We build robot milling cells and sell them through dealers, who install and service them. Their customers trim and shape boat moulds, foam patterns, timber and large plastic parts that are too long for a gantry mill of reasonable price. They need a six-axis industrial arm with a milling spindle, riding on a linear floor track, so that one machine works along the whole part and on either side of the track.

Chips and dust fall on everything. Halls are between 5 and 40 °C, with ordinary concrete floors and no special foundation. Dealers bring the track in by forklift and bolt it together on site. Nobody may be hurt by a falling arm when the power fails. This is a premium product: buyers pay for reach and uptime, but repairs must not need the factory. We expect to sell 120 systems a year.

| Need | Target or limit |
|---|---|
| Payload, spindle included | 210 kg |
| Reach, turning axis to wrist centre | 2,900 mm |
| Swing about the upright axis | a full turn |
| Usable travel at full speed | at least 5.5 m |
| Travel speed | at least 1.4 m/s |
| Floor space of track and cable way | at most 11 x 2.1 m |
| Arm's mounting face above floor | at most 550 mm |
| Longest track section | 2.7 m |
| Installed mass | at most 6 t |
| Spindle | at least 4.5 kW and 20,000 rpm, ISO 30 holders |
| Tool flange | ISO 9409-1-160-6-M10 |
| Repeatability, arm and track together | ±0.4 mm |
| Holding with power off | 1.2 times the loaded arm's moment, every axis |
| Supply | 400 V, 32.7 kW of motors; air at 6 bar |
| Protection | IP65 |

The designer's answer:

## What the load does

The spindle's axis lies 210 mm beyond the flange, so 440 mm beyond the wrist centre. I put all 210 kg there. The spindle's spacer is 85 mm long: with one of 145 mm the elbow would carry 5.0 kNm, 2% over A3's rating.

- Shoulder (A2), arm level: 210 × 9.81 × 2.99 m = 6.2 kNm from payload. The arm's own weight brings the estimate to 12.0 kNm.
- Elbow (A3), forearm level: 210 × 9.81 × 1.74 m = 3.58 kNm; with the forearm's estimated 1.3 kNm, 4.88 kNm.
- Wrist (A4, A5): 210 × 9.81 × 0.44 m = 0.91 kNm, plus a little for the hand.
- Track: arm, carriage and payload make about 2.3 t. Tilting is about 15 kNm. With the arm on the diagonal, one guide block sees about 15 kN.

## Main choices

| Question | Chosen | Rejected, and why |
|---|---|---|
| Track drive | Rack and pinion | Ball screw: 80 mm thick and 7 m long, it whirls near 200 rpm; a 40 mm lead needs 2,100 rpm |
| Rails | On the beams' outer sides, below the edge of a fixed cover that the carriage bridges | On top: the cover needs a slot or bellows, where chips collect |
| Shoulder weight | Nitrogen cylinder beside the motor | Motor alone: 12.0 kNm / (214 × 0.85) = 66 Nm, against 36 Nm, and a larger reducer |
| Wrist motors | Behind the elbow, driving three concentric shafts | At the wrist: 36 kg × 9.81 × 1.3 m adds 0.46 kNm to an elbow with none to spare |
| End of swing | Ring dragged between two buffers | Fixed stop: its own width keeps it below a full turn |

## A low track in four pieces

Each 2,280 mm module has two 120 × 220 × 10 box beams. Modules meet at 20 mm flanges with six M20 and two dowels. Rails and racks bridge these joints; their butts lie at least 960 mm away.

Side-mounted rails would hang the weight on screw friction. Each rail therefore stands on a 7 mm milled lip, and each carriage leg rests on its block by a 10 mm shoulder. The seats are milled after welding.

Except at the two end sleepers, the feet stand outside the beams, so the sleepers bend. At the weld a sleeper is 240 × 30 mm: 15.4 kN × 115 mm / 36,000 mm³ = 49 MPa. At its 100 mm end width this would be 118 MPa, at every slew, on a fillet weld. How many slews the weld lasts at 49 MPa isn't worked out yet.

## Torque, axis by axis

Rated torque is the lesser of motor stall torque × ratio × 0.85 and the reducer's rating.

| Axis | Needs | Motor, ratio | Rated / peak |
|---|---|---|---|
| Track | 2.3 t | 27 Nm, 8:1, pinion radius 42.4 mm | 4.3 / 9.3 kN |
| A1 | about 4,000 kg m² | 36 Nm, 209 | 3.1 / 7.8 kNm |
| A2 | 5.7 kNm after gas | 36 Nm, 214 | 6.5 / 17.5 kNm |
| A3 | 4.88 kNm | 27 Nm, 214 | 4.9 / 12.25 kNm |
| A4, A5 | 0.91 kNm | 12 Nm, 180 and 163 | 1.3 / 2.8 kNm |
| A6 | load up to 340 mm off axis | 12 Nm, 97 | 0.7 / 1.6 kNm |

A1 reaches full speed in about 0.8 s at peak torque. The link arm's hollow section stays below 30 MPa at A2's peak, so stiffness governs it. The thinnest reducer joint is A6's output: eight M10 of grade 12.9 at about 48 kN each hold 8 × 48 × 0.12 × 0.038 = 1.75 kNm by friction, against 1.6. A torque wrench's scatter can eat that 9%: the joint needs pins.

## Gas that carries half the arm

Bore 125 and rod 45 leave 10,680 mm². At 23 bar this pulls 24.6 kN on a 258 mm lever: 6.3 kNm with the link level, and nothing with it upright. The reservoir's 12 mm wall sees 3.2 MPa × 153 / 12 = 41 MPa at the rupture disc's 32 bar. A pressure switch stops the robot below 17 bar; a cold hall takes the gas to an estimated 17.9.

Safety doesn't rest on the gas. A2's brake holds 85 Nm × 214 = 18.2 kNm.

## Stopping what runs away

At A1 a pin on the column drags a ring to one of two crash buffers. Each takes 80 kN × 80 mm = 6.4 kJ, and is then replaced. The arm brings 0.5 × 4,000 × 1.5² = 4.5 kJ, and its drive at peak 7.8 kNm × 80 / 245 = 2.5 kJ: missed, until the buffers grow or the torque is capped. At each track end two buffers take 4.8 kJ; a runaway brings about 3.9 kJ.

A5 bends 115° each way. The spindle's air fittings lie 384 mm ahead of the wrist centre and 345 mm to the side, so at 42°. The forearm, 124 mm in radius, fills the last 14° at that distance, and they would touch at 180 − 42 − 14 = 124°. At 115° they keep 78 mm for their hoses, and a 40 mm cutter may reach 250 mm beyond the spindle's nose.

## Materials and processes at 120 a year

Patterns pay at this volume; die-casting tools don't.

| Pieces | Material | Process | What it asks |
|---|---|---|---|
| Track modules | S355, S235 | Sawn and cut, welded, then milled | Stock on seats |
| Track covers | Stainless 304, 3 mm | Laser, brake | 9 mm inner bends |
| Carriage plate, legs | S355 | Flame cut, ground or milled | Flat seats |
| Base, column, link arm | Ductile iron | Sand cast, milled | Draft, core openings, 3 mm stock |
| Forearm, wrist, gas housing | A356 | Sand cast, machined | Same; gas housing impregnated |
| Wrist gears | 16MnCr5 | Cut, case hardened, seats ground | Flanks finished by a gear shop |
| Long shafts | S355 tube; 100Cr6 | Turned, ground | Ground bearing seats |
| Spindle mount | 6061-T6; C45 ring | Milled, sawn, turned | Spigots and pins |
| Electronics cover | PA12 | Powder sintered | Painted to seal |

Motors, reducers, rails, rack, chain, spindle, buffers and seals are bought.

## Cables that follow seven axes

Lines cross the floor into an energy chain beside the track. At A1 a 2,050 mm loop lies under a split shroud. Conduit then runs up the link arm. The spindle's conduit keeps a spare loop on the elbow tray, and a spring draws it back.

## Building and repairing it

Track modules are joined, levelled and anchored; rails, guide blocks and legs, covers, carriage plate and chain follow. The arm is built apart and lowered onto two pins. The wrist plugs onto the long shafts by a key and two splines, and comes off with twelve M10 screws. Belts are tensioned through a hatch, with every motor in place. The gas cylinder is emptied before its eye pin is drawn, and the new one is filled in place: even with the link upright, 1.89 MPa × 10,680 mm² = 20 kN hangs on that pin.

## Check against the brief

| Target | Verdict |
|---|---|
| Payload 210 kg | Not shown: held level without pause, A3 carries 3.58 + 1.3 = 4.88 kNm against its rated 4.9, at 40% of peak. Moves average an estimated 2.7 kNm. That is enough only if the forearm's own share, estimated at 1.3 kNm, proves no higher when weighed; otherwise A3 needs a larger motor and reducer |
| Reach | Met: 350 + 1,250 + 1,300 = 2,900 mm |
| Full turn | Met: 370° |
| Travel | Met: 6.88 m between limit switches. At peak push the carriage needs 1.6² / (2 × 9.3 / 2.3) = 0.32 m to start and to stop, which leaves about 6.2 m at full speed |
| Speed | Met: 1.6 m/s |
| Floor space | Met: 9.9 × 1.82 m, chain bend included |
| Mounting height | Met: 480 mm |
| Section length | Met: 2.4 m, for the module whose sleeper reaches 120 mm past the middle joint |
| Mass | Met: 5.2 t estimated, 3.1 t of it track; to be weighed |
| Spindle | Met: 5.5 kW, 24,000 rpm, ISO 30 |
| Tool flange | Met: six M10 on a 160 mm circle, 100 mm recess |
| Repeatability | To be tested. Rack play is 0.45 mm at nominal centres; the drive's oversize screw holes in the carriage plate let it be closed |
| Holding | Met: A3 is lowest, 32 × 214 / 4,880 = 1.40 |
| Supply | Met: 27.2 + 5.5 = 32.7 kW at 400 V; air at 6 bar |
| IP65 | To be tested |
| 5 to 40 °C | To be tested; at 5 °C the gas stays an estimated 0.9 bar above its switch |
| Ordinary floor | Not shown: the anchors' pull, and the slab it takes, must be calculated |
| Repair on site | To be tried by a dealer; wrist, belts and gas cylinder are drawn for it |
| Cost | Not costed |

These weak spots stay open:

- The track brake gives 32 × 8 / 0.0424 = 6.0 kN and needs 0.49 m from full speed. The switches trip 0.36 m before the buffers, which must take the rest. Longer cams must trip them 0.6 m ahead, since the brake also takes time to close; about 5.8 m at full speed would remain.
- The rack lies outside the covers, and the rails' outer faces reach 4 mm beyond the skirts; both depend on the grease feed and on cleaning. A wider cover and a brush on each side of the pinion must be added.
- The sleepers are softer than the beams; stiffness under milling is to be tested.
- The wrist's mitre gears have straight teeth, so they will be louder and wear sooner than spiral ones. At 3,000 rpm they run at 8.8 and 13.8 m/s, and handbooks stop straight teeth near 5: they must become spiral.
- A5's buffer stops the hand only at about 126°, so the controller's limit alone keeps the spindle's air fittings off the forearm. A thicker buffer must stop it short of 124°.

design.py (build123d, millimetres) builds the pieces and their assembly, and ends with product, the parts list, where each made piece names the folder of its shop programs. Its other words: bodies: what moves as one, the first standing still; joins: how the copies of a body hold; joints: a tree, each at 0 in the pose drawn; stops: copies that meet at the end of a range; loops: pins that close a linkage; couples: gears, screws, belts and cables; followers: pushed along until they touch; order: each copy with the way it comes from, and how far; show: about six seconds of the product at work; stands: false if it is held, hung or bolted down; mounted: what a wall, door or bench holds; pushed: stays until it is moved on; yearly: how many are made in a year; spec: the ratings, loads, sizes and flows of such a product; drives: what moves each axis; tools: tool points with their payload; harnesses: wires and cables with their ends, holds and runs, cut to length. Part 1 of 7:

FILE: design.py
"""Six-axis milling robot, 210 kg at 2,900 mm, on a covered floor track.

Each link has its own frame: x forward, y to the left, z up. The link arm's z points outward along A2.
"""
import math
from collections import namedtuple
from functools import cache

from build123d import *


# ---------------------------------------------------------------- axes
SHOULDER_X, SHOULDER_Z, LINK_LENGTH, ELBOW_DROP, FOREARM, HAND = 350, 750, 1250, 55, 1300, 230
A1, A2, A3, A6 = 90, -140, 140, 4
A1_RANGE, A2_RANGE, A3_RANGE, A4_RANGE, A5_RANGE, A6_RANGE = (-185, 185), (-146, 0), (-119, 155), (-350, 350), (-115, 115), (-350, 350)  # A5's keeps the spindle off the forearm
TRAVEL = (-2750, 4850)
RATIO = {"Track": 8, "A1": 209, "A2": 214, "A3": 214, "A4": 180, "A5": 163, "A6": 97}

# ---------------------------------------------------------------- shop sizes
STOCK, LEAD_IN, EDGE, PLAY, TIGHT = 3, 0.8, 0.5, 0.05, 0.03  # on castings; chamfers; a spigot's clearance; a press fit
SHEET_EDGE = 0.25  # brushed onto the cut edges of pieces that are too long for the tumbler
WIDE_PLAY, K5, N7 = 0.12, 0.01, 0.02  # clearance of large spigots; a ball bearing's seat on its shaft, and in its housing
SEAL_CORD, SEAL_DEPTH, SEAL_WIDTH = 2.5, 2, 3.4  # O-rings of the oil rooms, and their grooves
SEAL_LEAD, DRAFT = (1.1, 3), 1.5  # the 20 degree lead-in that a seal slides over, ISO 3601-2; of cast lugs
CIRCLIPS = {15: (14.3, 1, 2.2), 20: (19, 1.2, 2.6), 55: (52, 2, 5.4), 42: (44.5, 1.75, -4.1)}  # DIN 471 and 472: groove, thickness, width outward
SNAP_RINGS = {35: (33.9, 1.5, 2.3), 47: (48.2, 1.5, -2.3)}  # series SW and SB, which have no lugs
CLIPS = CIRCLIPS | SNAP_RINGS
PITCH = {3: 0.5, 4: 0.7, 5: 0.8, 6: 1, 8: 1.25, 10: 1.5, 12: 1.75, 14: 2, 16: 2, 20: 2.5, 24: 3}
CLEARANCE = {3: 3.4, 4: 4.5, 5: 5.5, 6: 6.6, 8: 9, 10: 11, 12: 13.5, 14: 15.5, 16: 17.5, 20: 22, 24: 25}
HEAD = {3: 5.5, 4: 7, 5: 8.5, 6: 10, 8: 13, 10: 16, 12: 18, 14: 21, 16: 24, 20: 30}
KEY, KEY_LENGTH, KEY_SUNK, KEYWAY = 6, 14, 3.5, 2.8  # DIN 6885; the tubes take this size too, since their walls are thin
SHAFT_KEYS = {22: (KEY, KEY - KEY_SUNK, KEYWAY), 28: (8, 3, 3.3), 32: (10, 3, 3.3), 40: (12, 3, 3.3)}  # DIN 6885, on the bought drives' shafts: width, height above the shaft, depth in the hub

# ---------------------------------------------------------------- track
TRACK_MID, MODULE = 1050, 2280
MODULE_Y = [TRACK_MID + (k - 1.5) * MODULE for k in range(4)]
SPLICE_Y = [TRACK_MID + k * MODULE for k in (-1, 0, 1)]
BEAM_W, BEAM_H, BEAM_WALL, BEAM_R, BEAM_X, BEAM_FOOT = 120, 220, 10, 20, 360, 70
BEAM_SIDE, BEAM_TOP = BEAM_X + BEAM_W / 2, BEAM_FOOT + BEAM_H
PAD_EDGES, PAD_T, PAD_LIP = (-40, 30), 20, 7  # the rail stands on the lip
RAIL_Z, RAIL_W, RAIL_H, RAIL_PITCH = 232, 53, 44, 120  # size 55 profile rail, ISO 12090
BLOCK_W, BLOCK_H, BLOCK_L, BLOCK_HOLES = 100, 70, 167, 75
RAIL, END_RAIL = 2160, 1320  # lengths of rails and racks, which bridge the modules' joints
LEDGE_W, LEDGE_TOP, LEDGE_STEP = 150, 125, 5  # its edge lies behind the roots of the rack's teeth
RACK, RACK_MODULE, RACK_TEETH, RACK_X, RACK_SCREW_X, PINION_TEETH, RACK_BACKLASH = 40, 4, 171, -581, -560, 20, 0.15
RACK_PITCH = MODULE / RACK_TEETH
HELIX = math.acos(math.pi * RACK_MODULE / RACK_PITCH)
PINION_R = PINION_TEETH * RACK_PITCH / 2 / math.pi
SLEEPER, SLEEPER_Y, FOOT_X = (1160, 100, 30), [TRACK_MID + 1035 * k for k in range(-4, 5)], 535
SLEEPER_PALM, SLEEPER_WAIST = 240, 60  # its width under the beams, where slewing bends it at the welds, and between them
END_SLEEPER, END_SLEEPER_Y, END_FOOT = (2 * BEAM_SIDE + 20, 140, SLEEPER[2]), 4375, (240, -25)  # under the guide blocks at the ends of the travel
FLOOR_PLATE, FLOOR_PLATE_X, ANCHOR_X, ANCHOR_Y, STUD_LENGTH = (150, 130, 20), 550, 598, 40, 95  # the anchors stand clear of the ledge
SPLICE, END_PLATE, BUFFER_PLATE, BUFFER_X = (2 * BEAM_SIDE, BEAM_H, 20), (860, 262, 25), (350, 110, 40), 542
SPLICE_SCREW_X = BEAM_X - BEAM_W / 2 - 40  # a socket clears the weld on the beam's wall
TRACK_BUFFER = (60, 105, 18)  # diameter, length and stud; a pair takes 4.8 kJ, and a runaway brings 3.9 with the rotor and the drive's push
TYPE_PLATE = (80, 115, 1)
COVER_W, COVER_TOP, COVER_HEM, COVER_T, COVER_R, COVER, END_COVER = 960, 420, 294, 3, 9, 2032, 546
BOW_PITCH, BOW_W, BOW_T, BOW_PLAY = 508, 80, 8, 1  # the screws draw the skirts in by the play
BOW_Y = [TRACK_MID + BOW_PITCH * k for k in range(-8, 9)]
END_BOW = 2 * COVER + END_COVER - 56
COVER_SCREW_X, END_SCREW_X, SCREW_PAIR, END_SCREW_Y, SKIRT_SCREW_Z = (-435, -170, 170, 435), (-380, -324, -28, 28, 324, 380), 18, 28, 322
OUTRIGGER, OUTRIGGER_WALL, OUTRIGGER_X, OUTRIGGER_PITCH, LAST_SPAN, SHORT_TROUGH = (860, 100, 40), 3, -730, 2020, 940, 1560
OUTRIGGER_Y = [-3460 + OUTRIGGER_PITCH * k for k in range(5)]
OUTRIGGER_Y.append(OUTRIGGER_Y[-1] + LAST_SPAN)
STRAP, TROUGH_X, TROUGH_W, TROUGH_H, TROUGH_FOOT, TROUGH_T = (350, 60, 6), -972, 316, 110, 55, 4
TROUGH_Z, TROUGH_SCREW = BEAM_FOOT + STRAP[2], (42, 16)
CHAIN_W, CHAIN_H, CHAIN_SIDE, CHAIN_PITCH, CHAIN_R = 290, 80, 16, 85, 230
CHAIN_START, CHAIN_BEND, CHAIN_END, CHAIN_LOW, CHAIN_HIGH = -2740, 3650, 250, TROUGH_Z + TROUGH_T + CHAIN_H / 2, 391
CHAIN_RISE, CHAIN_LENGTH = (15, 16), 10540  # level links, and those over which the upper run climbs to the bend; the far end of the travel takes 10,390
CHAIN_SCREW_X = TROUGH_W / 2 - TROUGH_SCREW[0]
CAM, BRAKING = (20, 400, 30), 360  # the limit switches trip so far before the buffers

# ---------------------------------------------------------------- carriage
CARRIAGE, CARRIAGE_TOP = (1320, 1360, 39), 480
LEG_X, LEG_Y, LEG_LENGTH, LEG_T, LEG_TOP = BEAM_SIDE + PAD_T + BLOCK_H, 610, 140, 46, CARRIAGE_TOP - CARRIAGE[2] - RAIL_Z
LEG_SHOULDER = 10  # it lies on the guide block
PINION_X, PINION_Y = RACK_X - PINION_R, -325
GEARBOX_OFFSET, GEARBOX_Z, GEARBOX_TOP, GEARBOX_NECK = 80, 261, 351, 265
DRIVE_BRACKET, DRIVE_BRACKET_X = (224, 210, 90), -37
CHAIN_BRACKET_Y, CHAIN_BRACKET_W, CHAIN_BRACKET_T = 245, 170, 6
LUBRICATOR_AT, JUNCTION_AT, DISTRIBUTOR_AT, GREASE_HOSE = (-560, -585), (-530, 470), (415, -440), 6

# ---------------------------------------------------------------- bought drives inside
Motor = namedtuple("Motor", "flange length pcd screw spigot shaft shaft_length brake")
MAIN_MOTOR, MID_MOTOR, WRIST_MOTOR = Motor(192, 265, 215, 12, 180, 32, 58, 125), Motor(192, 228, 215, 12, 180, 28, 58, 125), Motor(164, 215, 165, 10, 130, 22, 40, 107)  # IEC 60072 flanges
SHOULDER_MOTOR = MAIN_MOTOR._replace(brake=160)  # 85 N m x 214 holds 1.5 times the loaded arm with no gas in the counterbalance
MOTOR_FLANGE_T = 14
Reducer = namedtuple("Reducer", "flange body output spigot flange_t height pcd screws screw out_pcd out_screws out_screw pilot")
A1_GEAR = Reducer(440, 380, 340, 20, 30, 110, 410, 16, 16, 280, 12, 16, 200)
A2_GEAR = Reducer(395, 335, 300, 15, 30, 110, 365, 16, 16, 250, 16, 16, 180)
A3_GEAR = Reducer(325, 275, 245, 15, 25, 85, 300, 16, 12, 200, 12, 16, 150)
WRIST_GEAR = Reducer(190, 158, 142, 10, 12, 60, 174, 12, 8, 116, 16, 10, 90)
A5_GEAR = Reducer(190, 158, 142, 0, 12, 60, 174, 12, 8, 110, 12, 12, 60)
A6_GEAR = Reducer(170, 140, 126, 10, 12, 50, 156, 12, 8, 76, 8, 10, 50)
PILOT_HEIGHT = 5

# ---------------------------------------------------------------- base and column
BASE_BOLTS, BASE_BOLT_PAIR, BASE_PAD, BASE_PARTING, BASE_RING, BASE_LEDGE = 970, 220, 45, 12, 95, 35
COLUMN_Z = 310
PEDESTAL, PEDESTAL_T = COLUMN_Z - A1_GEAR.height, 30
SHROUD_R, SHROUD_TOP_R, SHROUD_TOP, SHROUD_T, SHROUD_SEAM, SHROUD_SCREW_Z = 466, 432, 308, 2, 2, 108
SHROUD_LEAN = math.atan((SHROUD_R - SHROUD_TOP_R) / (SHROUD_TOP - BASE_RING))
DRAG_Z, DRAG_T, DRAG_SEAT, DRAG_R, DRAG_LUG, DRAG_TURN, DRAG_ANGLE, DOG_R, DRAG_STOP_R = 163, 40, 360, 210, 34, 21, 15, 255, 245  # trailing stop of A1
CRASH_BUFFER, A1_STOP_TOP, A1_STOP_SPAN = (50, 120, 24), 230, 82  # it crushes at 80 kN, and stops the loaded arm from full speed at full reach
A1_STOP_RADII, A1_STOP_HEIGHT, A1_STOP_BEVEL = (255, 320), 198, 20  # the buffers' abutments
STRIKER_D, STRIKER_LENGTH, STRIKER_SEAT, STRIKER_DEPTH = 60, 76, 54, 60
STOP_BUFFER, STOP_LUG, OVERRUN = (50, 40, 24), (44, 54), 2  # a buffer's diameter, height and stud; the link's lugs; degrees beyond the range
GAUGE_R, GAUGE_ANGLE, GAUGE_EAR, GAUGE_GAP, GAUGE_IN = 412, -108, (20, 32), 6, 17  # zeroing gauges: A1's place; A2's and A3's ears, their gap to the lug and the notch's distance from its tip
BOX, BOX_X, BOX_Y = (190, 80, 70), -473, 100
DECK_R, DECK_FOOT, DECK_TOP, HUB_TOP, COLUMN_REAR, COLUMN_WALL = 440, 314, 332, 356, -425, 16
A1_MOTOR_AT = (-50, 130, 500)
BARREL_R, BARREL_RIGHT, BARREL_LEFT, BARREL_SLANT, BARREL_MOUTH = 268, -60, 250, 9, 180
A2_SEAT, A2_MOTOR_SEAT, A2_STOP_R, A2_LUG_TIP = -10, 36, 228, 66
A2_FORWARD_OVERRUN = 1  # this buffer is squeezed solid before the counterbalance runs out of stroke
REAR_PLATE, REAR_PLATE_AT = (290, 304, 3), (COLUMN_REAR, 128, 486)
BOARD, BOARD_HOLES, BOARD_LIFT, BOARD_Y = (170, 90, 1.6), ((-80, 0, 80), (-40, 40)), 9, 50
SOCKET_PITCH, SOCKET_Y, RESOLVER_CABLE = 21, 23, 5.5
HOOD, HOOD_WALL, HOOD_GAP, HOOD_FOAM, HOOD_SLOT = (182, 102, 50), 3, 2, 3, (144, 16)  # the board's sealed cover

# ---------------------------------------------------------------- counterbalance
TRUNNION, EAR_R, EAR_ANGLE = Vector(-378, -215, 625), 275, 100
CYLINDER_R, CYLINDER_REAR, CYLINDER_FRONT, CYLINDER_CHEEK, CYLINDER_COVER_T = 165, -120, 370, 178, 20
END_CAP_R, END_CAP_FLAT, END_CAP_SCREWS = 175, 105, 190
PIVOT, BUSH, BUSH_LENGTH, BUSH_FLANGE = 40, 48, 34, 2
PIN_SHANK, PIN_SEAT, PIN_JOURNAL, PIN_SCREW = 38, 36, 38, 9  # a trunnion pin slides into its seat; a screw beside its axis holds it in and keeps it from turning
TRIP_BAR, DISC_BAR = 17, 32  # filled to 20, it works between 18.9 and 23, or from 17.9 in a hall at 5 C; the housing is rated for its rupture disc
SWITCH_Z, SWITCH_WINDOW = 90, (36, 27, 9)  # the pressure switch; its slot in the column: half length, radius, angle
GAS_BORE, LINER, ROD, ROD_LENGTH, EYE_SHANK, GLAND_FOOT, COVER_SPIGOT = 125, 140, 45, 438, 72, 330, 240
BRACKET_T, BRACKET_Y, RIB_BOSS_Y = 40, TRUNNION.Y - CYLINDER_CHEEK - BUSH_FLANGE - 0.2, TRUNNION.Y + CYLINDER_CHEEK + BUSH_FLANGE + 0.2

# ---------------------------------------------------------------- link arm and forearm
# Rows: place along the link, its two edges, its two sides, corner radius.
LINK_ROWS = [(40, -208, 208, 130, 312, 40), (240, -186, 186, 130, 380, 38), (440, -162, 162, 148, 408, 36), (640, -146, 146, 178, 412, 34),
             (840, -139, 139, 196, 394, 34), (1040, -142, 142, 197, 352, 34), (1230, -151, 151, 194, 286, 30)]
LINK_PARTING, LINK_WALL = 255, 11
LINK_FOOT, FOOT_R, FOOT_TOP, FOOT_FLOOR = A2_GEAR.height - A2_SEAT, 222, 322, 30
ARM_SIDE, ARM_REAR, ARM_FRONT, ARM_WALL, A3_MOTOR_SEAT, A3_STOP_R, A3_LUG_TIP = 100, -170, 600, 14, 70, 188, 126
LINK_HEAD, HEAD_R, HEAD_TOP = ARM_SIDE + A3_GEAR.height, 160, 296
EAR_FOOT, EAR_T = 235, 55
ARM_ROWS = [(ARM_REAR - STOCK, -258, 258, -96, 96, 32), (-60, -240, 244, -96, 96, 45), (60, -182, 218, -96, 96, 62), (185, -142, 180, -98, 98, 78),
            (315, -128, 142, -106, 106, 96), (445, -120, 122, -112, 112, 107), (575, -114, 114, -113, 113, 110)]
MOTOR_PITCH, BULKHEAD = 167, (-42, -24)  # the 580 mm belts have 6 mm of slack until their rollers are turned
HATCH, HATCH_R, HATCH_DEPTH, HATCH_AT, BELT_COVER = (34, 240), 11, 56, Vector(-126, 104, 0), (54, 264, 2)  # the belt room's hatch, behind the A3 motor
A3_MOTOR_RECESS, A3_MOTOR_RECESS_R = (198, 198), 28
A3_HUB, A3_COLLAR, A3_COLLAR_BORE = 332, 280, 252  # the rims under the reducer and round the motor
TUBE_D, TUBE_BORE, TUBE_PCD, TUBE_SCREWS, EXTENSION, WRIST_HOUSING, WRIST_FLANGE, WRIST_WAIST = 248, 190, 218, 12, 200, 124, 34, 194
TRAY, TRAY_SIDE, TRAY_T, TRAY_TILT, TRAY_AT, TRAY_TONGUE = (645, 500), 48, 3, 8.5, (-258, 78, 322), 105
TRAY_POSTS, TRAY_POST_W, TRAY_POST_T = ((140, 42), (565, 84)), 70, 6  # along the tray, and height

# ---------------------------------------------------------------- wrist inside
NECK_REAR = ARM_FRONT + EXTENSION + WRIST_HOUSING + WRIST_GEAR.height - FOREARM
NECK_FLOOR, NECK_FRONT, NECK_BORE, APEX = -290, -176, 140, -230
FORK_GAP, CHEEK_FLOOR, CHEEK_RIM, CHEEK_R, CHEEK_REAR_R, CHEEK_WALL, CHEEK_COVER = 88, 103, 136, 112, 84, 15, 14
FORK_ROWS = [(-389, -113, 113, -112, 112, 108), (-320, -111, 111, -112, 112, 106), (-270, -106, 106, -120, 120, 90), (-220, -101, 101, -126, 126, 66), (-160, -97, 97, -128, 128, 44)]
CHEEK_GASKET, A5_BUFFER = 0.5, (114, 80, 24)
DRIVER_WAY = (16, TUBE_PCD / 2 - 5)  # width and floor of a groove along the neck, which A4 turns to each of the wrist's screws
SWING_R, SWING_SIDE, NOSE_R, NOSE_END = 98, 86, 86, 150
# After hardening, a gear shop hones the spur gears' flanks (ISO 1328 grade 6) and laps the mitre gears in pairs; the teeth are cut at their finished size
# The mitre gears have straight teeth for want of a spiral generator
SPUR_MODULE, SPUR_TEETH, IDLER_TEETH, IDLER_SHANK, SPUR_W, SPUR_Y, BACKLASH = 2.5, 30, 62, 22, 18, 125, 0.08
BEVEL_MODULE, LARGE_BEVEL, SMALL_BEVEL = 4, 22, 14
BEVEL_FRONT = {LARGE_BEVEL: 33, SMALL_BEVEL: 20}
CARTRIDGE_D, CARTRIDGE_FOOT, CARTRIDGE_TOP, CARTRIDGE_PCD, CARTRIDGE_FLANGE, SHIM = 95, 62, 111, 114, 130, 0.5
NECK_SEAL, PINION_SEAL, SWING_SEAL, RETAINER_T = (35, 52, 7), (18, 28, 7), (95, 120, 8), 2  # radial lip seals, ISO 6194
SPLINE_MODULE, A5_SPLINE, A6_SPLINE, SPLINE_LENGTH, SPLINE_PLAY, HOB_RUN_OUT = 0.8, 38, 16, 20, 0.04, 10  # greased involute splines, by which the wrist plugs into the forearm's shafts
FLOAT = 2  # axial room of a floating bearing or shaft end
PULLEY_TEETH, PULLEY_D, PULLEY_W, PULLEY_GROOVE, BELT_W = 24, 74.5, 26, 2.4, 25  # AT10
ROLLER_D, ROLLER_HUB, ROLLER_HEXAGON, ROLLER_OFFSET, ROLLER_THROW, ROLLER_TURN = 60, 33, 20, 30, 15, 37  # each belt's eccentric tension roller
A4_PULLEY_X, A5_PULLEY_X, COUPLING_X = -72, -102, ARM_REAR + 6
FLANGE_D, FLANGE_PCD, FLANGE_RECESS, FLANGE_T = 200, 160, 100, 30  # ISO 9409-1-160-6-M10
ADAPTER_FLATS, ADAPTER_T, SPACER_D, SPACER_LENGTH, SPACER_BORE, SPACER_PCD = 250, 20, 130, 85, 70, 104
SPINDLE_PLATE, SPINDLE_W = (150, 320, 30), 150
BEARINGS = {"6004": (20, 42, 12), "6005": (25, 47, 12), "6207": (35, 72, 17), "61802": (15, 24, 5), "61807": (35, 47, 7), "61904": (20, 37, 9), "61907": (35, 55, 10), "61911": (55, 80, 13), "61819": (95, 120, 13)}
NEEDLES = {"HK2016": (20, 26, 16), "HK3516": (35, 42, 16)}  # sealed drawn cups, ISO 3245

X, Y, Z = Vector(1, 0, 0), Vector(0, 1, 0), Vector(0, 0, 1)
STANDING = (Align.CENTER, Align.CENTER, Align.MIN)
SUBTRACT, INTERSECT = Mode.SUBTRACT, Mode.INTERSECT


# ================================================================ features that many pieces share
def facing(origin, out, x=None):
    """A plane at origin that looks along out."""
    return Plane(origin, x or (Y if abs(Vector(out).X) > 0.9 else X), out)


def stand(origin, out=Z, x=None):
    """Where a piece stands whose own z points along out."""
    return facing(origin, out, x).location


def polar(r, degrees):
    return r * math.cos(math.radians(degrees)), r * math.sin(math.radians(degrees))


def circle(centre, out, pcd, count, start=None):
    """A bolt circle; its holes straddle the plane's x unless start is given."""
    start = 180 / count if start is None else start
    return [facing(centre, out).from_local_coords(polar(pcd / 2, start + 360 * k / count)) for k in range(count)]


def grid(xs, ys, zs):
    listed = [v if isinstance(v, (list, tuple)) else [v] for v in (xs, ys, zs)]
    return [Vector(x, y, z) for x in listed[0] for y in listed[1] for z in listed[2]]


def both(v, middle=0):
    return [middle - v, middle + v]


def outline(corners):
    """A sketch through corners (x, y) or (x, y, radius)."""
    with BuildSketch() as sketch:
        Polygon(*[c[:2] for c in corners], align=None)
        for x, y, r in (c for c in corners if len(c) > 2):
            fillet(sketch.vertices().sort_by_distance((x, y, 0))[0], r)
    return sketch.sketch


def rounded(size, r):
    """A sketch of a rectangle about the origin, with round corners."""
    return outline([(sx * size[0] / 2, sy * size[1] / 2, r) for sx, sy in ((-1, -1), (1, -1), (1, 1), (-1, 1))])


def oval(x0, r0, x1, r1):
    """A sketch of two circles on the x axis and their tangents."""
    turn = math.degrees(math.acos((r0 - r1) / (x1 - x0)))
    (u0, v0), (u1, v1) = polar(r0, turn), polar(r1, turn)
    with BuildSketch() as sketch:
        with BuildLine():
            Line((x0 + u0, -v0), (x1 + u1, -v1))
            ThreePointArc((x1 + u1, -v1), (x1 + r1, 0), (x1 + u1, v1))
            Line((x1 + u1, v1), (x0 + u0, v0))
            ThreePointArc((x0 + u0, v0), (x0 - r0, 0), (x0 + u0, -v0))
        make_face()
    return sketch.sketch


def prism(sketch, plane, height, taper=0):
    with BuildPart() as part:
        with BuildSketch(plane):
            add(sketch)
        extrude(amount=height, taper=taper)
    return part.part


def revolved(corners, plane=Plane.XY):
    """The profile (r, z) or (r, z, radius), turned about the plane's normal."""
    with BuildPart() as part:
        with BuildSketch(Plane(plane.origin, plane.x_dir, -plane.y_dir)):
            add(outline(corners))
        revolve(axis=Axis(plane.origin, plane.z_dir))
    return part.part


def rod(at, out, d, length, end_d=None):
    """A round boss, drafted if end_d is given."""
    return revolved([(0, 0), (d / 2, 0), ((end_d or d) / 2, length), (0, length)], Plane(at, z_dir=out))


def block(xs, ys, zs, r=0):
    """A box between these limits, with upright edges of radius r."""
    corners = [(xs[0], ys[0]), (xs[1], ys[0]), (xs[1], ys[1]), (xs[0], ys[1])]
    return prism(outline([(*c, r) if r else c for c in corners]), Plane.XY.offset(zs[0]), zs[1] - zs[0])


def cast_section(y0, y1, z0, z1, r, mid=0):
    """A rounded section that leans in 2 degrees from the parting at mid."""
    low, high = (abs(z - mid) * math.tan(math.radians(2)) for z in (z0, z1))
    return outline([(y1, mid), (y1 - high, z1, r), (y0 + high, z1, r), (y0, mid), (y0 + low, z0, r), (y1 - low, z0, r)])


def flowing(rows, mid=0, wall=0, frame=Plane.XY):
    """A smooth loft along x through cast sections; with wall, the room inside it."""
    with BuildPart() as part:
        for x, y0, y1, z0, z1, r in rows:
            with BuildSketch(Plane(frame.x_dir * x, frame.y_dir, frame.x_dir)):
                add(cast_section(y0 + wall, y1 - wall, z0 + wall, z1 - wall, r - wall, mid))
        loft()
    return part.part


Fold = namedtuple("Fold", "line t r length")  # the sheet's middle line in x and z, thickness, inner radius, length along y


def folded(fold):
    line = [Vector(*p) for p in fold.line]
    ways = [(b - a).normalized() for a, b in zip(line, line[1:])]
    sides = {1: [], -1: []}
    for p, before, after in zip(line, [ways[0], *ways], [*ways, ways[-1]]):
        mitre, turn = Z.cross(before + after) / (1 + before.dot(after)), before.cross(after).Z
        for side, corners in sides.items():
            q = p + mitre * side * fold.t / 2
            corners.append((q.X, q.Y, fold.r + fold.t * (turn * side < 0)) if abs(turn) > 1e-6 else (q.X, q.Y))
    return prism(outline(sides[-1] + sides[1][::-1]), Plane.XZ.offset(-fold.length / 2), fold.length)


def deburred(sheet, t):
    """Folded sheet with every edge of its outline broken."""
    with BuildPart() as part:
        add(sheet)
        cut_faces = [face for face in part.faces() if any(abs(edge.length - t) < 0.01 for edge in face.edges())]
        chamfer([edge for face in cut_faces for edge in face.edges()], SHEET_EDGE)
    return part.part


def bevelled(sketch, t, foot=0, edge=EDGE):
    """A cut plate with its edges broken on both faces."""
    with BuildPart() as part:
        add(prism(sketch, Plane.XY.offset(foot), t))
        chamfer(part.edges().filter_by(Plane.XY), edge)
    return part.part


def rim_edges(solid, plane):
    """The outline of the solid's largest face in this plane."""
    faces = [face for face in solid.faces().filter_by(plane) if plane.contains(face.center(), 0.01)]
    return max(faces, key=lambda face: face.area).outer_wire().edges()


Holes = namedtuple("Holes", "kind points out d depth through counterbore pitch", defaults=[None, None])


def tapped(points, out, m, depth, through=False, counterbore=None, pitch=None):
    return Holes("tap", points, out, m, depth, through, counterbore, pitch or PITCH[m])


def drilled(points, out, d, depth, through=True):
    return Holes("drill", points, out, d, depth, through)


def cleared(points, out, m, depth, sunk=0):
    """Clearance holes for screws, counterbored if sunk is given."""
    return Holes("drill", points, out, CLEARANCE[m], depth, True, (HEAD[m] + 2, sunk) if sunk else None)


def reamed(points, out, d, depth, through=False):
    return Holes("ream", points, out, d, depth, through)


def pilot_drill(holes):
    """Diameter and depth of the drill that opens these holes."""
    if holes.kind == "tap":
        return round(holes.d - holes.pitch + 0.01, 1), holes.depth + 2 * holes.pitch * (not holes.through)
    if holes.kind == "ream":
        return holes.d - 0.2, holes.depth + 0.6 * (not holes.through)
    return holes.d, holes.depth


def hole_solids(patterns):
    solids = []
    for holes in patterns.values():
        d, depth = pilot_drill(holes)
        wide, sunk = holes.counterbore or (holes.d, 0)
        profile = [(0, 2), (wide / 2, 2), *([(wide / 2, -sunk), (holes.d / 2, -sunk)] if sunk else [])]
        if holes.through:
            profile += [(holes.d / 2, -depth - 1), (0, -depth - 1)]
        elif holes.kind == "tap":
            profile += [(holes.d / 2, -holes.depth), (d / 2, -holes.depth), (d / 2, -depth), (0, -depth - 0.3 * d)]
        else:
            profile += [(holes.d / 2, -depth + 0.3 * (holes.d - d)), (0, -depth - 0.3 * d)]
        tool = revolved(profile)
        for k, p in enumerate(holes.points):
            solids.append(Plane(p, z_dir=holes.out[k] if isinstance(holes.out, list) else holes.out).location * tool)
    return solids


# A round machined place: the middle of its floor, diameter, height of the cut, what the casting leaves open, and whether it centres something.
Seat = namedtuple("Seat", "at out d height cored fit", defaults=[0, False])


def seat_solids(seats):
    solids = []
    for s in seats.values():
        r = s.d / 2
        rim = [(r, s.height - LEAD_IN), (r + LEAD_IN, s.height)] if s.fit else [(r, s.height)]
        solids.append(revolved([(0, 0), (r, 0), *rim, (0, s.height)], facing(s.at, s.out)))
    return solids


def machined(casting, seats, patterns):
    with BuildPart() as part:
        add(casting)
        for cut in seat_solids(seats):
            add(cut, mode=SUBTRACT)
        add(hole_solids(patterns), mode=SUBTRACT)
    return part.part


# A turned piece along z: where it starts, outer and inner steps (diameter, up to z), and grooves (root diameter, from z, to z).
# Leads are the edges that a seal slides over: (side, z).
Round = namedtuple("Round", "start outer inner grooves inner_grooves leads", defaults=[(), (), (), ()])


def stepped(start, steps, side, leads=()):
    """The corners (r, z) of outer (side 1) or inner (side -1) steps, each standing edge chamfered."""
    corners = []
    for k, (d, end) in enumerate(steps):
        r, begin = d / 2, steps[k - 1][1] if k else start
        if not d:
            corners += [(0, begin), (0, end)]
            continue
        fall = [min(EDGE, side * (r - steps[j][0] / 2)) if 0 <= j < len(steps) else EDGE for j in (k - 1, k + 1)]
        (u0, v0), (u1, v1) = (SEAL_LEAD if (side, z) in leads else (size, size) for size, z in zip(fall, (begin, end)))
        corners += [(r - side * u0, begin), (r, begin + v0)] if fall[0] > 0 else [(r, begin)]
        corners += [(r, end - v1), (r - side * u1, end)] if fall[1] > 0 else [(r, end)]
    return [c for k, c in enumerate(corners) if not k or math.dist(c, corners[k - 1]) > 1e-6]


def step_at(steps, z):
    return next(d for d, end in steps if z < end)


def groove_solids(shape):
    return [revolved([(d / 2, z0), (mouth, z0), (mouth, z1), (d / 2, z1)])
            for grooves, steps, side in ((shape.grooves, shape.outer, 1), (shape.inner_grooves, shape.inner, -1)) for d, z0, z1 in grooves for mouth in [step_at(steps, z0) / 2 + side]]


def clip_groove(d, z, way=1):
    """The groove of a circlip that lies against z, on the side way."""
    root, t, _ = CLIPS[d]
    return (root, *sorted((z, z + way * (t + 0.1))))


def turned(shape, patterns=None, cuts=()):
    bore = stepped(shape.start, shape.inner or [(0, shape.outer[-1][1])], -1, shape.leads)
    with BuildPart() as part:
        add(revolved(stepped(shape.start, shape.outer, 1, shape.leads) + bore[::-1]))
        for groove in groove_solids(shape):
            add(groove, mode=SUBTRACT)
        if patterns or cuts:
            add([*hole_solids(patterns or {}), *cuts], mode=SUBTRACT)
    return part.part


def peg(tip, inward, size, height, x=None):
    """A cast lug that grows from its tip toward its root."""
    return prism(rounded(size, 5), facing(tip, inward, x), height, -DRAFT)


def grown(depth):
    return depth * math.tan(math.radians(DRAFT))


def notch(at, out):
    """The cone into which a zeroing gauge's pin drops."""
    return drilled([at], out, 6, 0.5, False)


# A cast abutment for stop buffers, which are so struck end-on. Its plane lies on the joint's axis at its tip and looks toward its root.
# A dog of this half width, on this radius, meets the buffer on either flank at half the span from the plane's x.
Abutment = namedtuple("Abutment", "plane radii height r dog span buffer", defaults=[STOP_BUFFER])


def flank(stop, side):
    """The way along a flank, the way out of it, and its distance from the axis."""
    return Vector(*polar(1, side * stop.span / 2)), Vector(*polar(1, side * (stop.span / 2 + 90))), stop.dog + stop.buffer[1] + grown(stop.buffer[0])


def abutment(stop):
    (right, _, back), (left, _, _) = flank(stop, -1), flank(stop, 1)
    apex = X * back / left.Y
    with BuildSketch() as plan:
        Circle(stop.radii[1])
        Circle(stop.radii[0], mode=SUBTRACT)
        Polygon(*((p.X, p.Y) for p in (apex, apex + right * 300, apex + left * 300)), align=None, mode=INTERSECT)
        fillet([v for v in plan.vertices() if abs(v.Y) > 1], 3)
    return prism(plan.sketch, stop.plane, stop.height, -DRAFT)


def buffer_holes(*flanks):
    points, outs, depth = [], [], STOP_BUFFER[0] / 2 + 2
    for stop, side in flanks:
        along, out, back = flank(stop, side)
        points.append(stop.plane.from_local_coords(along * stop.r - out * (back - grown(depth)) + Z * depth))
        outs.append((stop.plane.from_local_coords(out - Z * grown(1)) - stop.plane.origin).normalized())
    return tapped(points, outs, 16, STOP_BUFFER[2] + 3)


def plate(size, patterns=None, r=0, edge=0):
    with BuildPart() as part:
        add(block(both(size[0] / 2), both(size[1] / 2), (0, size[2]), r))
        if edge:
            chamfer(part.edges().filter_by(Plane.XY) if r else part.edges(), edge)
        if patterns:
            add(hole_solids(patterns), mode=SUBTRACT)
    return part.part


def key_seat(d, z):
    """The slot for a key on the +x side of a shaft."""
    with BuildPart() as part:
        with BuildSketch(Plane((d / 2 - KEY_SUNK, 0, z), Z, X)):
            SlotOverall(KEY_LENGTH, KEY)
        extrude(amount=KEY)
    return part.part


def keyway(d, z0, z1):
    w, _, depth = SHAFT_KEYS.get(d, (KEY, 0, KEYWAY))
    return block((0, d / 2 + depth), both(w / 2), (z0, z1))


def shaft_key(d, z0, z1):
    """The key that a bought drive's shaft comes with."""
    w, height, _ = SHAFT_KEYS[d]
    return block((0, d / 2 + height - 0.01), both(w / 2 - 0.01), (z0, z1))


def half_tooth(module, teeth, r, backlash=BACKLASH, pressure=math.radians(20)):
    """Half the angle that an involute tooth spans at radius r."""
    pitch_r = module * teeth / 2
    roll = math.acos(min(1, pitch_r * math.cos(pressure) / r))
    return (math.pi * module / 2 - backlash) / 2 / pitch_r + math.tan(pressure) - pressure - math.tan(roll) + roll


def gear_outline(module, teeth, backlash=BACKLASH, helix=0):
    """An involute gear with a tooth on +x."""
    across, pressure = module / math.cos(helix), math.atan(math.tan(math.radians(20)) / math.cos(helix))
    radii = [across * teeth / 2 + module * f for f in (-1.25, -0.7, -0.15, 0.4, 1)]
    flank = [(r, math.degrees(half_tooth(across, teeth, r, backlash, pressure))) for r in radii]
    with BuildSketch() as sketch:
        with BuildLine():
            for k in range(teeth):
                rise, fall, following = ([polar(r, 360 * (k + step) / teeth + side * a) for r, a in flank] for step, side in ((0, -1), (0, 1), (1, -1)))
                Spline(*rise)
                RadiusArc(rise[-1], fall[-1], -radii[-1])
                Spline(*fall[::-1])
                Line(fall[0], following[0])
        make_face()
    return sketch.sketch


# ================================================================ base
PADS = [Rot(0, 0, 45 + 90 * k) for k in range(4)]
BASE_BOLT_AT = [(pad * Pos(BASE_BOLTS / 2, y, BASE_PAD)).position for pad in PADS for y in both(BASE_BOLT_PAIR / 2)]
BASE_PIN_AT = [(pad * Pos(BASE_BOLTS / 2 - 15, 0, 0)).position for pad in PADS[::2]]
SHROUD_OUT = [Vector(*polar(math.cos(SHROUD_LEAN), 30 + 60 * k), math.sin(SHROUD_LEAN)) for k in range(6)]
SHROUD_SCREW_AT = circle((0, 0, SHROUD_SCREW_Z), Z, 2 * (SHROUD_R - (SHROUD_SCREW_Z - BASE_RING) * math.tan(SHROUD_LEAN)), 6)
BOX_SCREW = (82, 35)
BASE_CLAMP, BASE_CLAMP_ANGLE, BASE_CLAMP_Z = 370, 245, 48
A1_STOPS = [Abutment(facing(Z * A1_STOP_TOP, -Z, Vector(*polar(1, a))), A1_STOP_RADII, A1_STOP_HEIGHT, DRAG_STOP_R, DRAG_LUG, A1_STOP_SPAN, CRASH_BUFFER)
            for a in both(DRAG_TURN + A1_STOP_SPAN / 2, DRAG_ANGLE)]
GAUGE_POST_AT = Vector(*polar(GAUGE_R, GAUGE_ANGLE), BASE_CLAMP_Z)
BASE_SEATS = {
    "reducer face": Seat((0, 0, PEDESTAL), Z, 360, STOCK, A1_GEAR.pilot - 10),
    "reducer pilot": Seat((0, 0, PEDESTAL - 6), Z, A1_GEAR.pilot, 6, fit=True),
    **{f"bolt face {k + 1}": Seat(p, Z, 50, 50) for k, p in enumerate(BASE_BOLT_AT)},
    "screw face": Seat((0, 0, PEDESTAL - PEDESTAL_T), -Z, 312, STOCK, 244)}
BASE_HOLES = {
    "bolts": cleared(BASE_BOLT_AT, Z, 24, BASE_PAD),
    "pins": reamed(BASE_PIN_AT, -Z, 20, 28),
    "reducer": cleared(circle((0, 0, PEDESTAL - PEDESTAL_T), Z, A1_GEAR.out_pcd, A1_GEAR.out_screws), -Z, 16, PEDESTAL_T),
    "gauge post": reamed([GAUGE_POST_AT], Z, 20, 25),
    "shroud": tapped([p - out * (SHROUD_T + 0.5) for p, out in zip(SHROUD_SCREW_AT, SHROUD_OUT)], SHROUD_OUT, 6, 12),
    "boxes": tapped(grid(BOX_X - BOX_SCREW[1], [y + v for y in both(BOX_Y) for v in both(BOX_SCREW[0])], BASE_LEDGE), Z, 6, 14),
    "clamp": tapped(grid(*polar(BASE_CLAMP, BASE_CLAMP_ANGLE), BASE_CLAMP_Z), Z, 12, 21),
    "buffers": buffer_holes(*zip(A1_STOPS, (-1, 1))),
    "earth": tapped(grid(*polar(390, 218), 32), Z, 8, 20, True),
    "drains": drilled(circle((0, 0, 32), Z, 820, 4, 20), Z, 6, 20)}
BASE_PAD_OUTLINE = [(400, -165, 20), (522, -140, 36), (522, 140, 36), (400, 165, 20)]
BASE_ROOM = [(0, BASE_PARTING - 1), (330, BASE_PARTING - 1), (172, 62, 40), (158, PEDESTAL - PEDESTAL_T - STOCK), (124, PEDESTAL - PEDESTAL_T - STOCK), (119, PEDESTAL - PEDESTAL_T + 2), (0, PEDESTAL - PEDESTAL_T + 2)]


@cache
def base_casting(hollow=True):
    lip = SHROUD_R - (SHROUD_T + 0.5) / math.cos(SHROUD_LEAN)
    with BuildPart() as part:
        add(revolved([(0, BASE_PARTING), (498, BASE_PARTING), (496, 40, 8), (480, 50, 10), (471, BASE_RING - 1, 3), (lip, BASE_RING - 1), (lip, BASE_RING),
                      (lip - 28 * math.tan(SHROUD_LEAN), BASE_RING + 28), (0, BASE_RING + 28)]))
        for pad in PADS:
            add(pad * prism(outline(BASE_PAD_OUTLINE), Plane.XY.offset(BASE_PARTING), BASE_PAD + STOCK - BASE_PARTING, 4))
            add(pad * prism(outline(BASE_PAD_OUTLINE), facing((0, 0, BASE_PARTING), -Z), BASE_PARTING + STOCK, 4))
        add(prism(outline([(BOX_X + 1, -205, 12), (-380, -205), (-380, 205), (BOX_X + 1, 205, 12)]), Plane.XY.offset(BASE_PARTING), 80, 1.5))
        add(prism(outline([(-560, BASE_LEDGE + STOCK), (BOX_X + 1, BASE_LEDGE + STOCK), (BOX_X + 3, 110), (-560, 110)]), Plane.XZ.offset(-200), 400), mode=SUBTRACT)
        add(prism(outline([(-548, -200, 15), (BOX_X + 4, -200), (BOX_X + 4, 200), (-548, 200, 15)]), Plane.XY.offset(BASE_PARTING), BASE_LEDGE + STOCK - BASE_PARTING, 2))
        add(revolved([(0, 32), (434, 32, 19), (438, 130), (0, 130)]), mode=SUBTRACT)  # room for the A1 cable loop
        add(revolved([(0, 31), (335, 31), (198, 78, 45), (195, DRAG_Z + STOCK), (DRAG_SEAT / 2 + STOCK, DRAG_Z + STOCK), (DRAG_SEAT / 2 + 2, PEDESTAL + STOCK), (0, PEDESTAL + STOCK)]))
        for stop in A1_STOPS:
            add(abutment(stop))
            add(prism(oval(180, 14, stop.radii[0] + 12, 14), facing(Z * (DRAG_Z - 2), -Z, stop.plane.x_dir), 115, -DRAFT))
        inner, outer = both(A1_STOP_BEVEL, A1_STOP_RADII[1])
        add(revolved([(inner, A1_STOP_TOP), (outer, A1_STOP_TOP), (outer, A1_STOP_TOP - 2 * A1_STOP_BEVEL)]), mode=SUBTRACT)  # the cable loop slides over this bevel
        add(rod(GAUGE_POST_AT, -Z, 38, 18, 42))
        for y in both(BOX_Y):
            add(prism(outline([(y - 64, 44, 12), (y + 64, 44, 12), (y + 68, 130), (y - 68, 130)]), Plane.YZ.offset(-480), 90), mode=SUBTRACT)
        add(rod((*polar(BASE_CLAMP, BASE_CLAMP_ANGLE), 30), Z, 56, BASE_CLAMP_Z - 30, 50))
        if hollow:
            add(revolved(BASE_ROOM), mode=SUBTRACT)
    return part.part


def make_base_frame():
    with BuildPart() as part:
        add(machined(base_casting(), BASE_SEATS, BASE_HOLES))
        add(block((-600, 600), (-600, 600), (-10, 0)), mode=SUBTRACT)
        add(revolved([(DRAG_SEAT / 2, DRAG_Z), (214, DRAG_Z), (214, PEDESTAL + 5), (DRAG_SEAT / 2 - LEAD_IN - 5, PEDESTAL + 5), (DRAG_SEAT / 2, PEDESTAL - LEAD_IN)]), mode=SUBTRACT)
        add(block((-560, BOX_X + 0.5), (-230, 230), (BASE_LEDGE, BASE_LEDGE + 10)), mode=SUBTRACT)
    return part.part


SHROUD_HOLES = {"screws": drilled(SHROUD_SCREW_AT[:3], SHROUD_OUT[:3], 7.5, SHROUD_T)}


def make_base_shroud():
    # One of two halves, which come off sideways and lay the A1 cable loop open; pressed for want of cone rolls
    wall = SHROUD_T / math.cos(SHROUD_LEAN)
    with BuildPart() as part:
        add(revolved([(SHROUD_R, BASE_RING), (SHROUD_TOP_R, SHROUD_TOP), (SHROUD_TOP_R - wall, SHROUD_TOP), (SHROUD_R - wall, BASE_RING)]))
        split(bisect_by=facing(Y * SHROUD_SEAM / 2, Y))
        add(hole_solids(SHROUD_HOLES), mode=SUBTRACT)
    return part.part


DRAG_DOG, DOG_BEVEL, DRAG_PLAY = (60, 2 * DRAG_LUG, 56), 15, 0.8
DRAG_HOLES = {"holding": drilled(circle(Z * DRAG_T, Z, 2 * DRAG_R - 26, 6), Z, 8.5, DRAG_T)}
STRIKER = Round(-STRIKER_DEPTH, [(STRIKER_SEAT + 2 * TIGHT, 0), (STRIKER_D, STRIKER_LENGTH)])
GAUGE_POST = Round(-24, [(20 + 2 * TIGHT, 0), (24, DECK_FOOT - 7 - BASE_CLAMP_Z)])
GAUGE_POST_HOLES = {"notch": notch(Z * GAUGE_POST.outer[-1][1], Z)}


def drag_ring_outline(stock=0):
    with BuildSketch() as sketch:
        Circle(DRAG_R)
        with Locations((DOG_R - 20, 0)):
            RectangleRounded(128, 2 * DRAG_LUG, 5)
        fillet([v for v in sketch.vertices() if v.X < DRAG_R and abs(abs(v.Y) - DRAG_LUG) < 0.01], 8)
        Circle((DRAG_SEAT + DRAG_PLAY) / 2 - stock, mode=SUBTRACT)
    return sketch.sketch


def make_drag_ring():
    """The column's striker drags it by its dog from one buffer to the other, so that A1 stops after more than a full turn."""
    return machined(prism(drag_ring_outline(), Plane.XY, DRAG_T), {}, DRAG_HOLES)


def drag_dog_outline():
    half = [(DRAG_LUG - DOG_BEVEL, 0), (DRAG_LUG, DOG_BEVEL), (DRAG_LUG, DRAG_DOG[2], 2)]
    return outline(half + [(-y, *rest) for y, *rest in half[::-1]])


def make_drag_dog():
    """Butt welds fill the bevels under its two struck faces, and are dressed flush; its ends take 10 mm fillets."""
    return prism(drag_dog_outline(), Plane.YZ.offset(-DRAG_DOG[0] / 2), DRAG_DOG[0])


def make_gauge_post():
    return turned(GAUGE_POST, GAUGE_POST_HOLES)


def make_striker():
    return turned(STRIKER)


# ================================================================ rotating column
SHOULDER = Vector(SHOULDER_X, 0, SHOULDER_Z)


def rising(degrees):
    """A direction square to a level axis, so far above forward."""
    u, v = polar(1, degrees)
    return Vector(u, 0, v)


A2_STOPS = [Abutment(facing(SHOULDER - Y * (LINK_FOOT - 4), Y, rising(a)), (208, 264), LINK_FOOT - 8, A2_STOP_R, STOP_LUG[1] / 2, 50) for a in (-A2_RANGE[1] - A2_FORWARD_OVERRUN - 25, -A2_RANGE[0] + OVERRUN + 25)]
EAR_OUT, EAR_TIP = STOP_LUG[0] / 2 + GAUGE_GAP + GAUGE_EAR[0] / 2, 15  # a gauge's ear: its middle beyond the lug's, and its tip beyond the gauge
A2_EAR = SHOULDER + Vector(0, -A2_LUG_TIP - GAUGE_IN, A2_STOP_R + EAR_OUT)
COLUMN_RIBS, RIB_BOSS_Z, WALL_BOSS = ((-90, 334, 655), (30, 316, 690)), 472, Vector(-369, 296, 603)
CORNER_RIB, CRADLE_BOSSES, BARREL_TAPS = ((-414, -388), 298, (468, 648)), [Vector(-433, -97, 330), Vector(-443, -238, 352)], (104, 132)

FEED_RIB = ((290, 360), (-4, 31), (DECK_TOP - 1, 575))  # inside the tower: the A2 bolt ring draws on a riser on the deck through it
RIB_BOSSES = [Vector(x, y + 14, RIB_BOSS_Z) for x, y, _ in COLUMN_RIBS]
BRACKET_SCREW_X, BRACKET_PIN_X, BRACKET_SCREW_Z = (-47, 23, 93), (-12, 58), -190  # from the trunnion
REAR_SCREWS = grid(both(128), both(134), 0)
DECK_CLAMP, DECK_CLAMP_ANGLES, UNDER_CLAMP, UNDER_CLAMP_ANGLE = 408, (105, 60, -40), 335, 212
STRIKER_AT = Vector(*polar(DOG_R, DRAG_ANGLE + 180), COLUMN_Z)
COLUMN_SEATS = {
    "A1 reducer face": Seat((0, 0, COLUMN_Z), -Z, 452, STOCK, A1_GEAR.body - 8),
    "A1 reducer bore": Seat((0, 0, COLUMN_Z + A1_GEAR.spigot + 1), -Z, A1_GEAR.body, A1_GEAR.spigot + 1, A1_GEAR.body - 10, fit=True),
    "striker face": Seat(STRIKER_AT, -Z, 100, STOCK, 40),
    "striker bore": Seat(STRIKER_AT + Z * (STRIKER_DEPTH + 1), -Z, STRIKER_SEAT, STRIKER_DEPTH + 1, fit=True),
    "A1 motor bore": Seat(Vector(A1_MOTOR_AT) - Z * 6, Z, MAIN_MOTOR.spigot, 6, 160, fit=True),
    "A2 reducer face": Seat(SHOULDER + Y * A2_SEAT, -Y, 408, STOCK, A2_GEAR.body - 8),
    "A2 reducer bore": Seat(SHOULDER + Y * (A2_SEAT + A2_GEAR.spigot + 1), -Y, A2_GEAR.body, A2_GEAR.spigot + 1, A2_GEAR.body - 10, fit=True),
    "A2 motor face": Seat(SHOULDER + Y * A2_MOTOR_SEAT, Y, 266, STOCK, 170),
    "A2 motor bore": Seat(SHOULDER + Y * (A2_MOTOR_SEAT - 6), Y, MAIN_MOTOR.spigot, 6, 170, fit=True),
    "trunnion face": Seat((TRUNNION.X, RIB_BOSS_Y, TRUNNION.Z), -Y, 84, STOCK),
    "trunnion bore": Seat((TRUNNION.X, RIB_BOSS_Y + 56, TRUNNION.Z), -Y, BUSH, 56, fit=True)}
COLUMN_HOLES = {
    "A1 reducer": tapped(circle((0, 0, COLUMN_Z), Z, A1_GEAR.pcd, A1_GEAR.screws), -Z, 16, 29),
    "A1 motor": tapped(circle(A1_MOTOR_AT, Z, MAIN_MOTOR.pcd, 4), Z, 12, 25),
    "A2 reducer": tapped(circle(SHOULDER + Y * A2_SEAT, Y, A2_GEAR.pcd, A2_GEAR.screws), -Y, 16, 29),
    "A2 motor": tapped(circle(SHOULDER + Y * A2_MOTOR_SEAT, Y, MAIN_MOTOR.pcd, 4), Y, 12, 28, True),
    "buffers": buffer_holes(*zip(A2_STOPS, (-1, 1))),
    "rib bosses": tapped(RIB_BOSSES, Y, 12, 20),
    "wall boss": tapped([WALL_BOSS], Y, 8, 12),
    "rear taps": tapped([Vector(COLUMN_REAR, 8, 688), *CRADLE_BOSSES], -X, 8, 12),
    "barrel taps": tapped([SHOULDER + rising(a) * BARREL_R + Y * 18 for a in BARREL_TAPS], [rising(a) for a in BARREL_TAPS], 8, 10),
    "bracket": tapped(grid([TRUNNION.X + x for x in BRACKET_SCREW_X], BRACKET_Y, TRUNNION.Z + BRACKET_SCREW_Z), -Y, 20, 34),
    "bracket pins": reamed(grid([TRUNNION.X + x for x in BRACKET_PIN_X], BRACKET_Y, TRUNNION.Z + BRACKET_SCREW_Z), -Y, 12, 20),
    "rear plate": tapped([facing(REAR_PLATE_AT, -X, -Y).from_local_coords(p) for p in REAR_SCREWS], -X, 8, 16),
    "deck clamps": tapped([Vector(*polar(DECK_CLAMP, a), DECK_TOP) for a in DECK_CLAMP_ANGLES], Z, 12, DECK_TOP - DECK_FOOT, True),
    "under clamp": tapped(grid(*polar(UNDER_CLAMP, UNDER_CLAMP_ANGLE), DECK_FOOT), -Z, 12, 21),
    "earth": tapped([Vector(*polar(292, a), DECK_TOP) for a in (142, 150)], Z, 8, DECK_TOP - DECK_FOOT, True),
    "gauges": tapped([Vector(*polar(GAUGE_R, GAUGE_ANGLE), DECK_TOP), A2_EAR + Z * (GAUGE_EAR[0] / 2 + grown(EAR_TIP))], Z, 8, GAUGE_EAR[0] + 1, True),
    "drains": drilled([Vector(*polar(380, a), DECK_TOP) for a in (-20, -52, -75, -105, 68, 82, 96, 118)], Z, 6, DECK_TOP - DECK_FOOT),
    "leak holes": drilled(circle(SHOULDER + Y * 33, Y, 296, 4, 10), Y, 6, 25)}
# The tower's plan at the deck and at its top: rear right, front right, along the left side to the rear.
TOWER_FOOT = [(COLUMN_REAR, -28, 6), (400, -28, 20), (400, 170, 110), (200, 292, 300), (-120, 326, 700), (COLUMN_REAR, 288, 14)]
TOWER_TOP = [(COLUMN_REAR, -20, 6), (385, -20, 20), (385, 165, 110), (195, 280, 300), (-120, 304, 700), (COLUMN_REAR, 280, 14)]
POCKET_FOOT = [(-400, 2, 12), (384, 2, 20), (384, 161, 94), (195, 276, 284), (-120, 310, 684), (-400, 275, 20)]
POCKET_TOP = [(-400, 6, 12), (369, 6, 20), (369, 156, 94), (190, 260, 284), (-120, 282, 684), (-400, 260, 20)]
CRADLE_ROWS = [(-20, -425, -170, DECK_FOOT, 432), (-150, -432, -200, DECK_FOOT + 1, 430), (-280, -446, -230, 345, 470), (BRACKET_Y - STOCK, -460, -250, 403, 530)]


def tower(foot, top, z0):
    with BuildPart() as part:
        for corners, z in ((foot, z0), (top, 1000)):
            with BuildSketch(Plane.XY.offset(z)):
                add(outline(corners))
        loft(ruled=True)
    return part.part


def tower_sky():
    """What lies above the tower's rim: a straight fall on the right, a hollow sweep on the left."""
    with BuildPart() as part:
        for y, rim in ((-40, [(-440, 704), (-345, 708, 90), (-90, 838, 400), (200, 992)]), (340, [(-440, 664), (-150, 684, 400), (95, 775, 200), (200, 948)])):
            with BuildSketch(Plane.XZ.offset(-y)):
                add(outline([*rim, (300, 900), (300, 600), (450, 600), (450, 1100), (-440, 1100)]))
        loft(ruled=True)
    return part.part


def cradle(wall=0):
    """The arm that reaches under the counterbalance to its outer bracket; with wall, the room inside it."""
    with BuildPart() as part:
        for y, x0, x1, z0, z1 in CRADLE_ROWS:
            with BuildSketch(Plane.XZ.offset(-y)):
                add(outline([(x0 + 1 + wall, z0 + 1 + wall, 14), (x1 - wall, z0 + 1 + wall, 14), (x1 - wall, z1 - wall, 14), (x0 + 1 + wall, z1 - wall, 14)]))
        loft()
        raised, lowered = (Vector(u, 0, v) for u, v in (polar(1, 31), polar(1, -14)))
        for way, r in ((raised, CYLINDER_R + 14), (lowered, CYLINDER_R + 8)):
            add(rod(TRUNNION - way * 300, way, 2 * (r + wall), 700), mode=SUBTRACT)
        add(prism(outline(END_CAP_OUTLINE).scale(1.04 + wall / END_CAP_R), facing(TRUNNION + raised * (CYLINDER_REAR - 16 + wall), -raised, Y), 150), mode=SUBTRACT)
        if wall:
            split(bisect_by=facing(Y * (BRACKET_Y + 52), Y))
            add(prism(outline([(-385, 342, 20), (-245, 342, 20), (-245, 402, 20), (-385, 402, 20)]), Plane.XZ.offset(-8), 50))
    return part.part
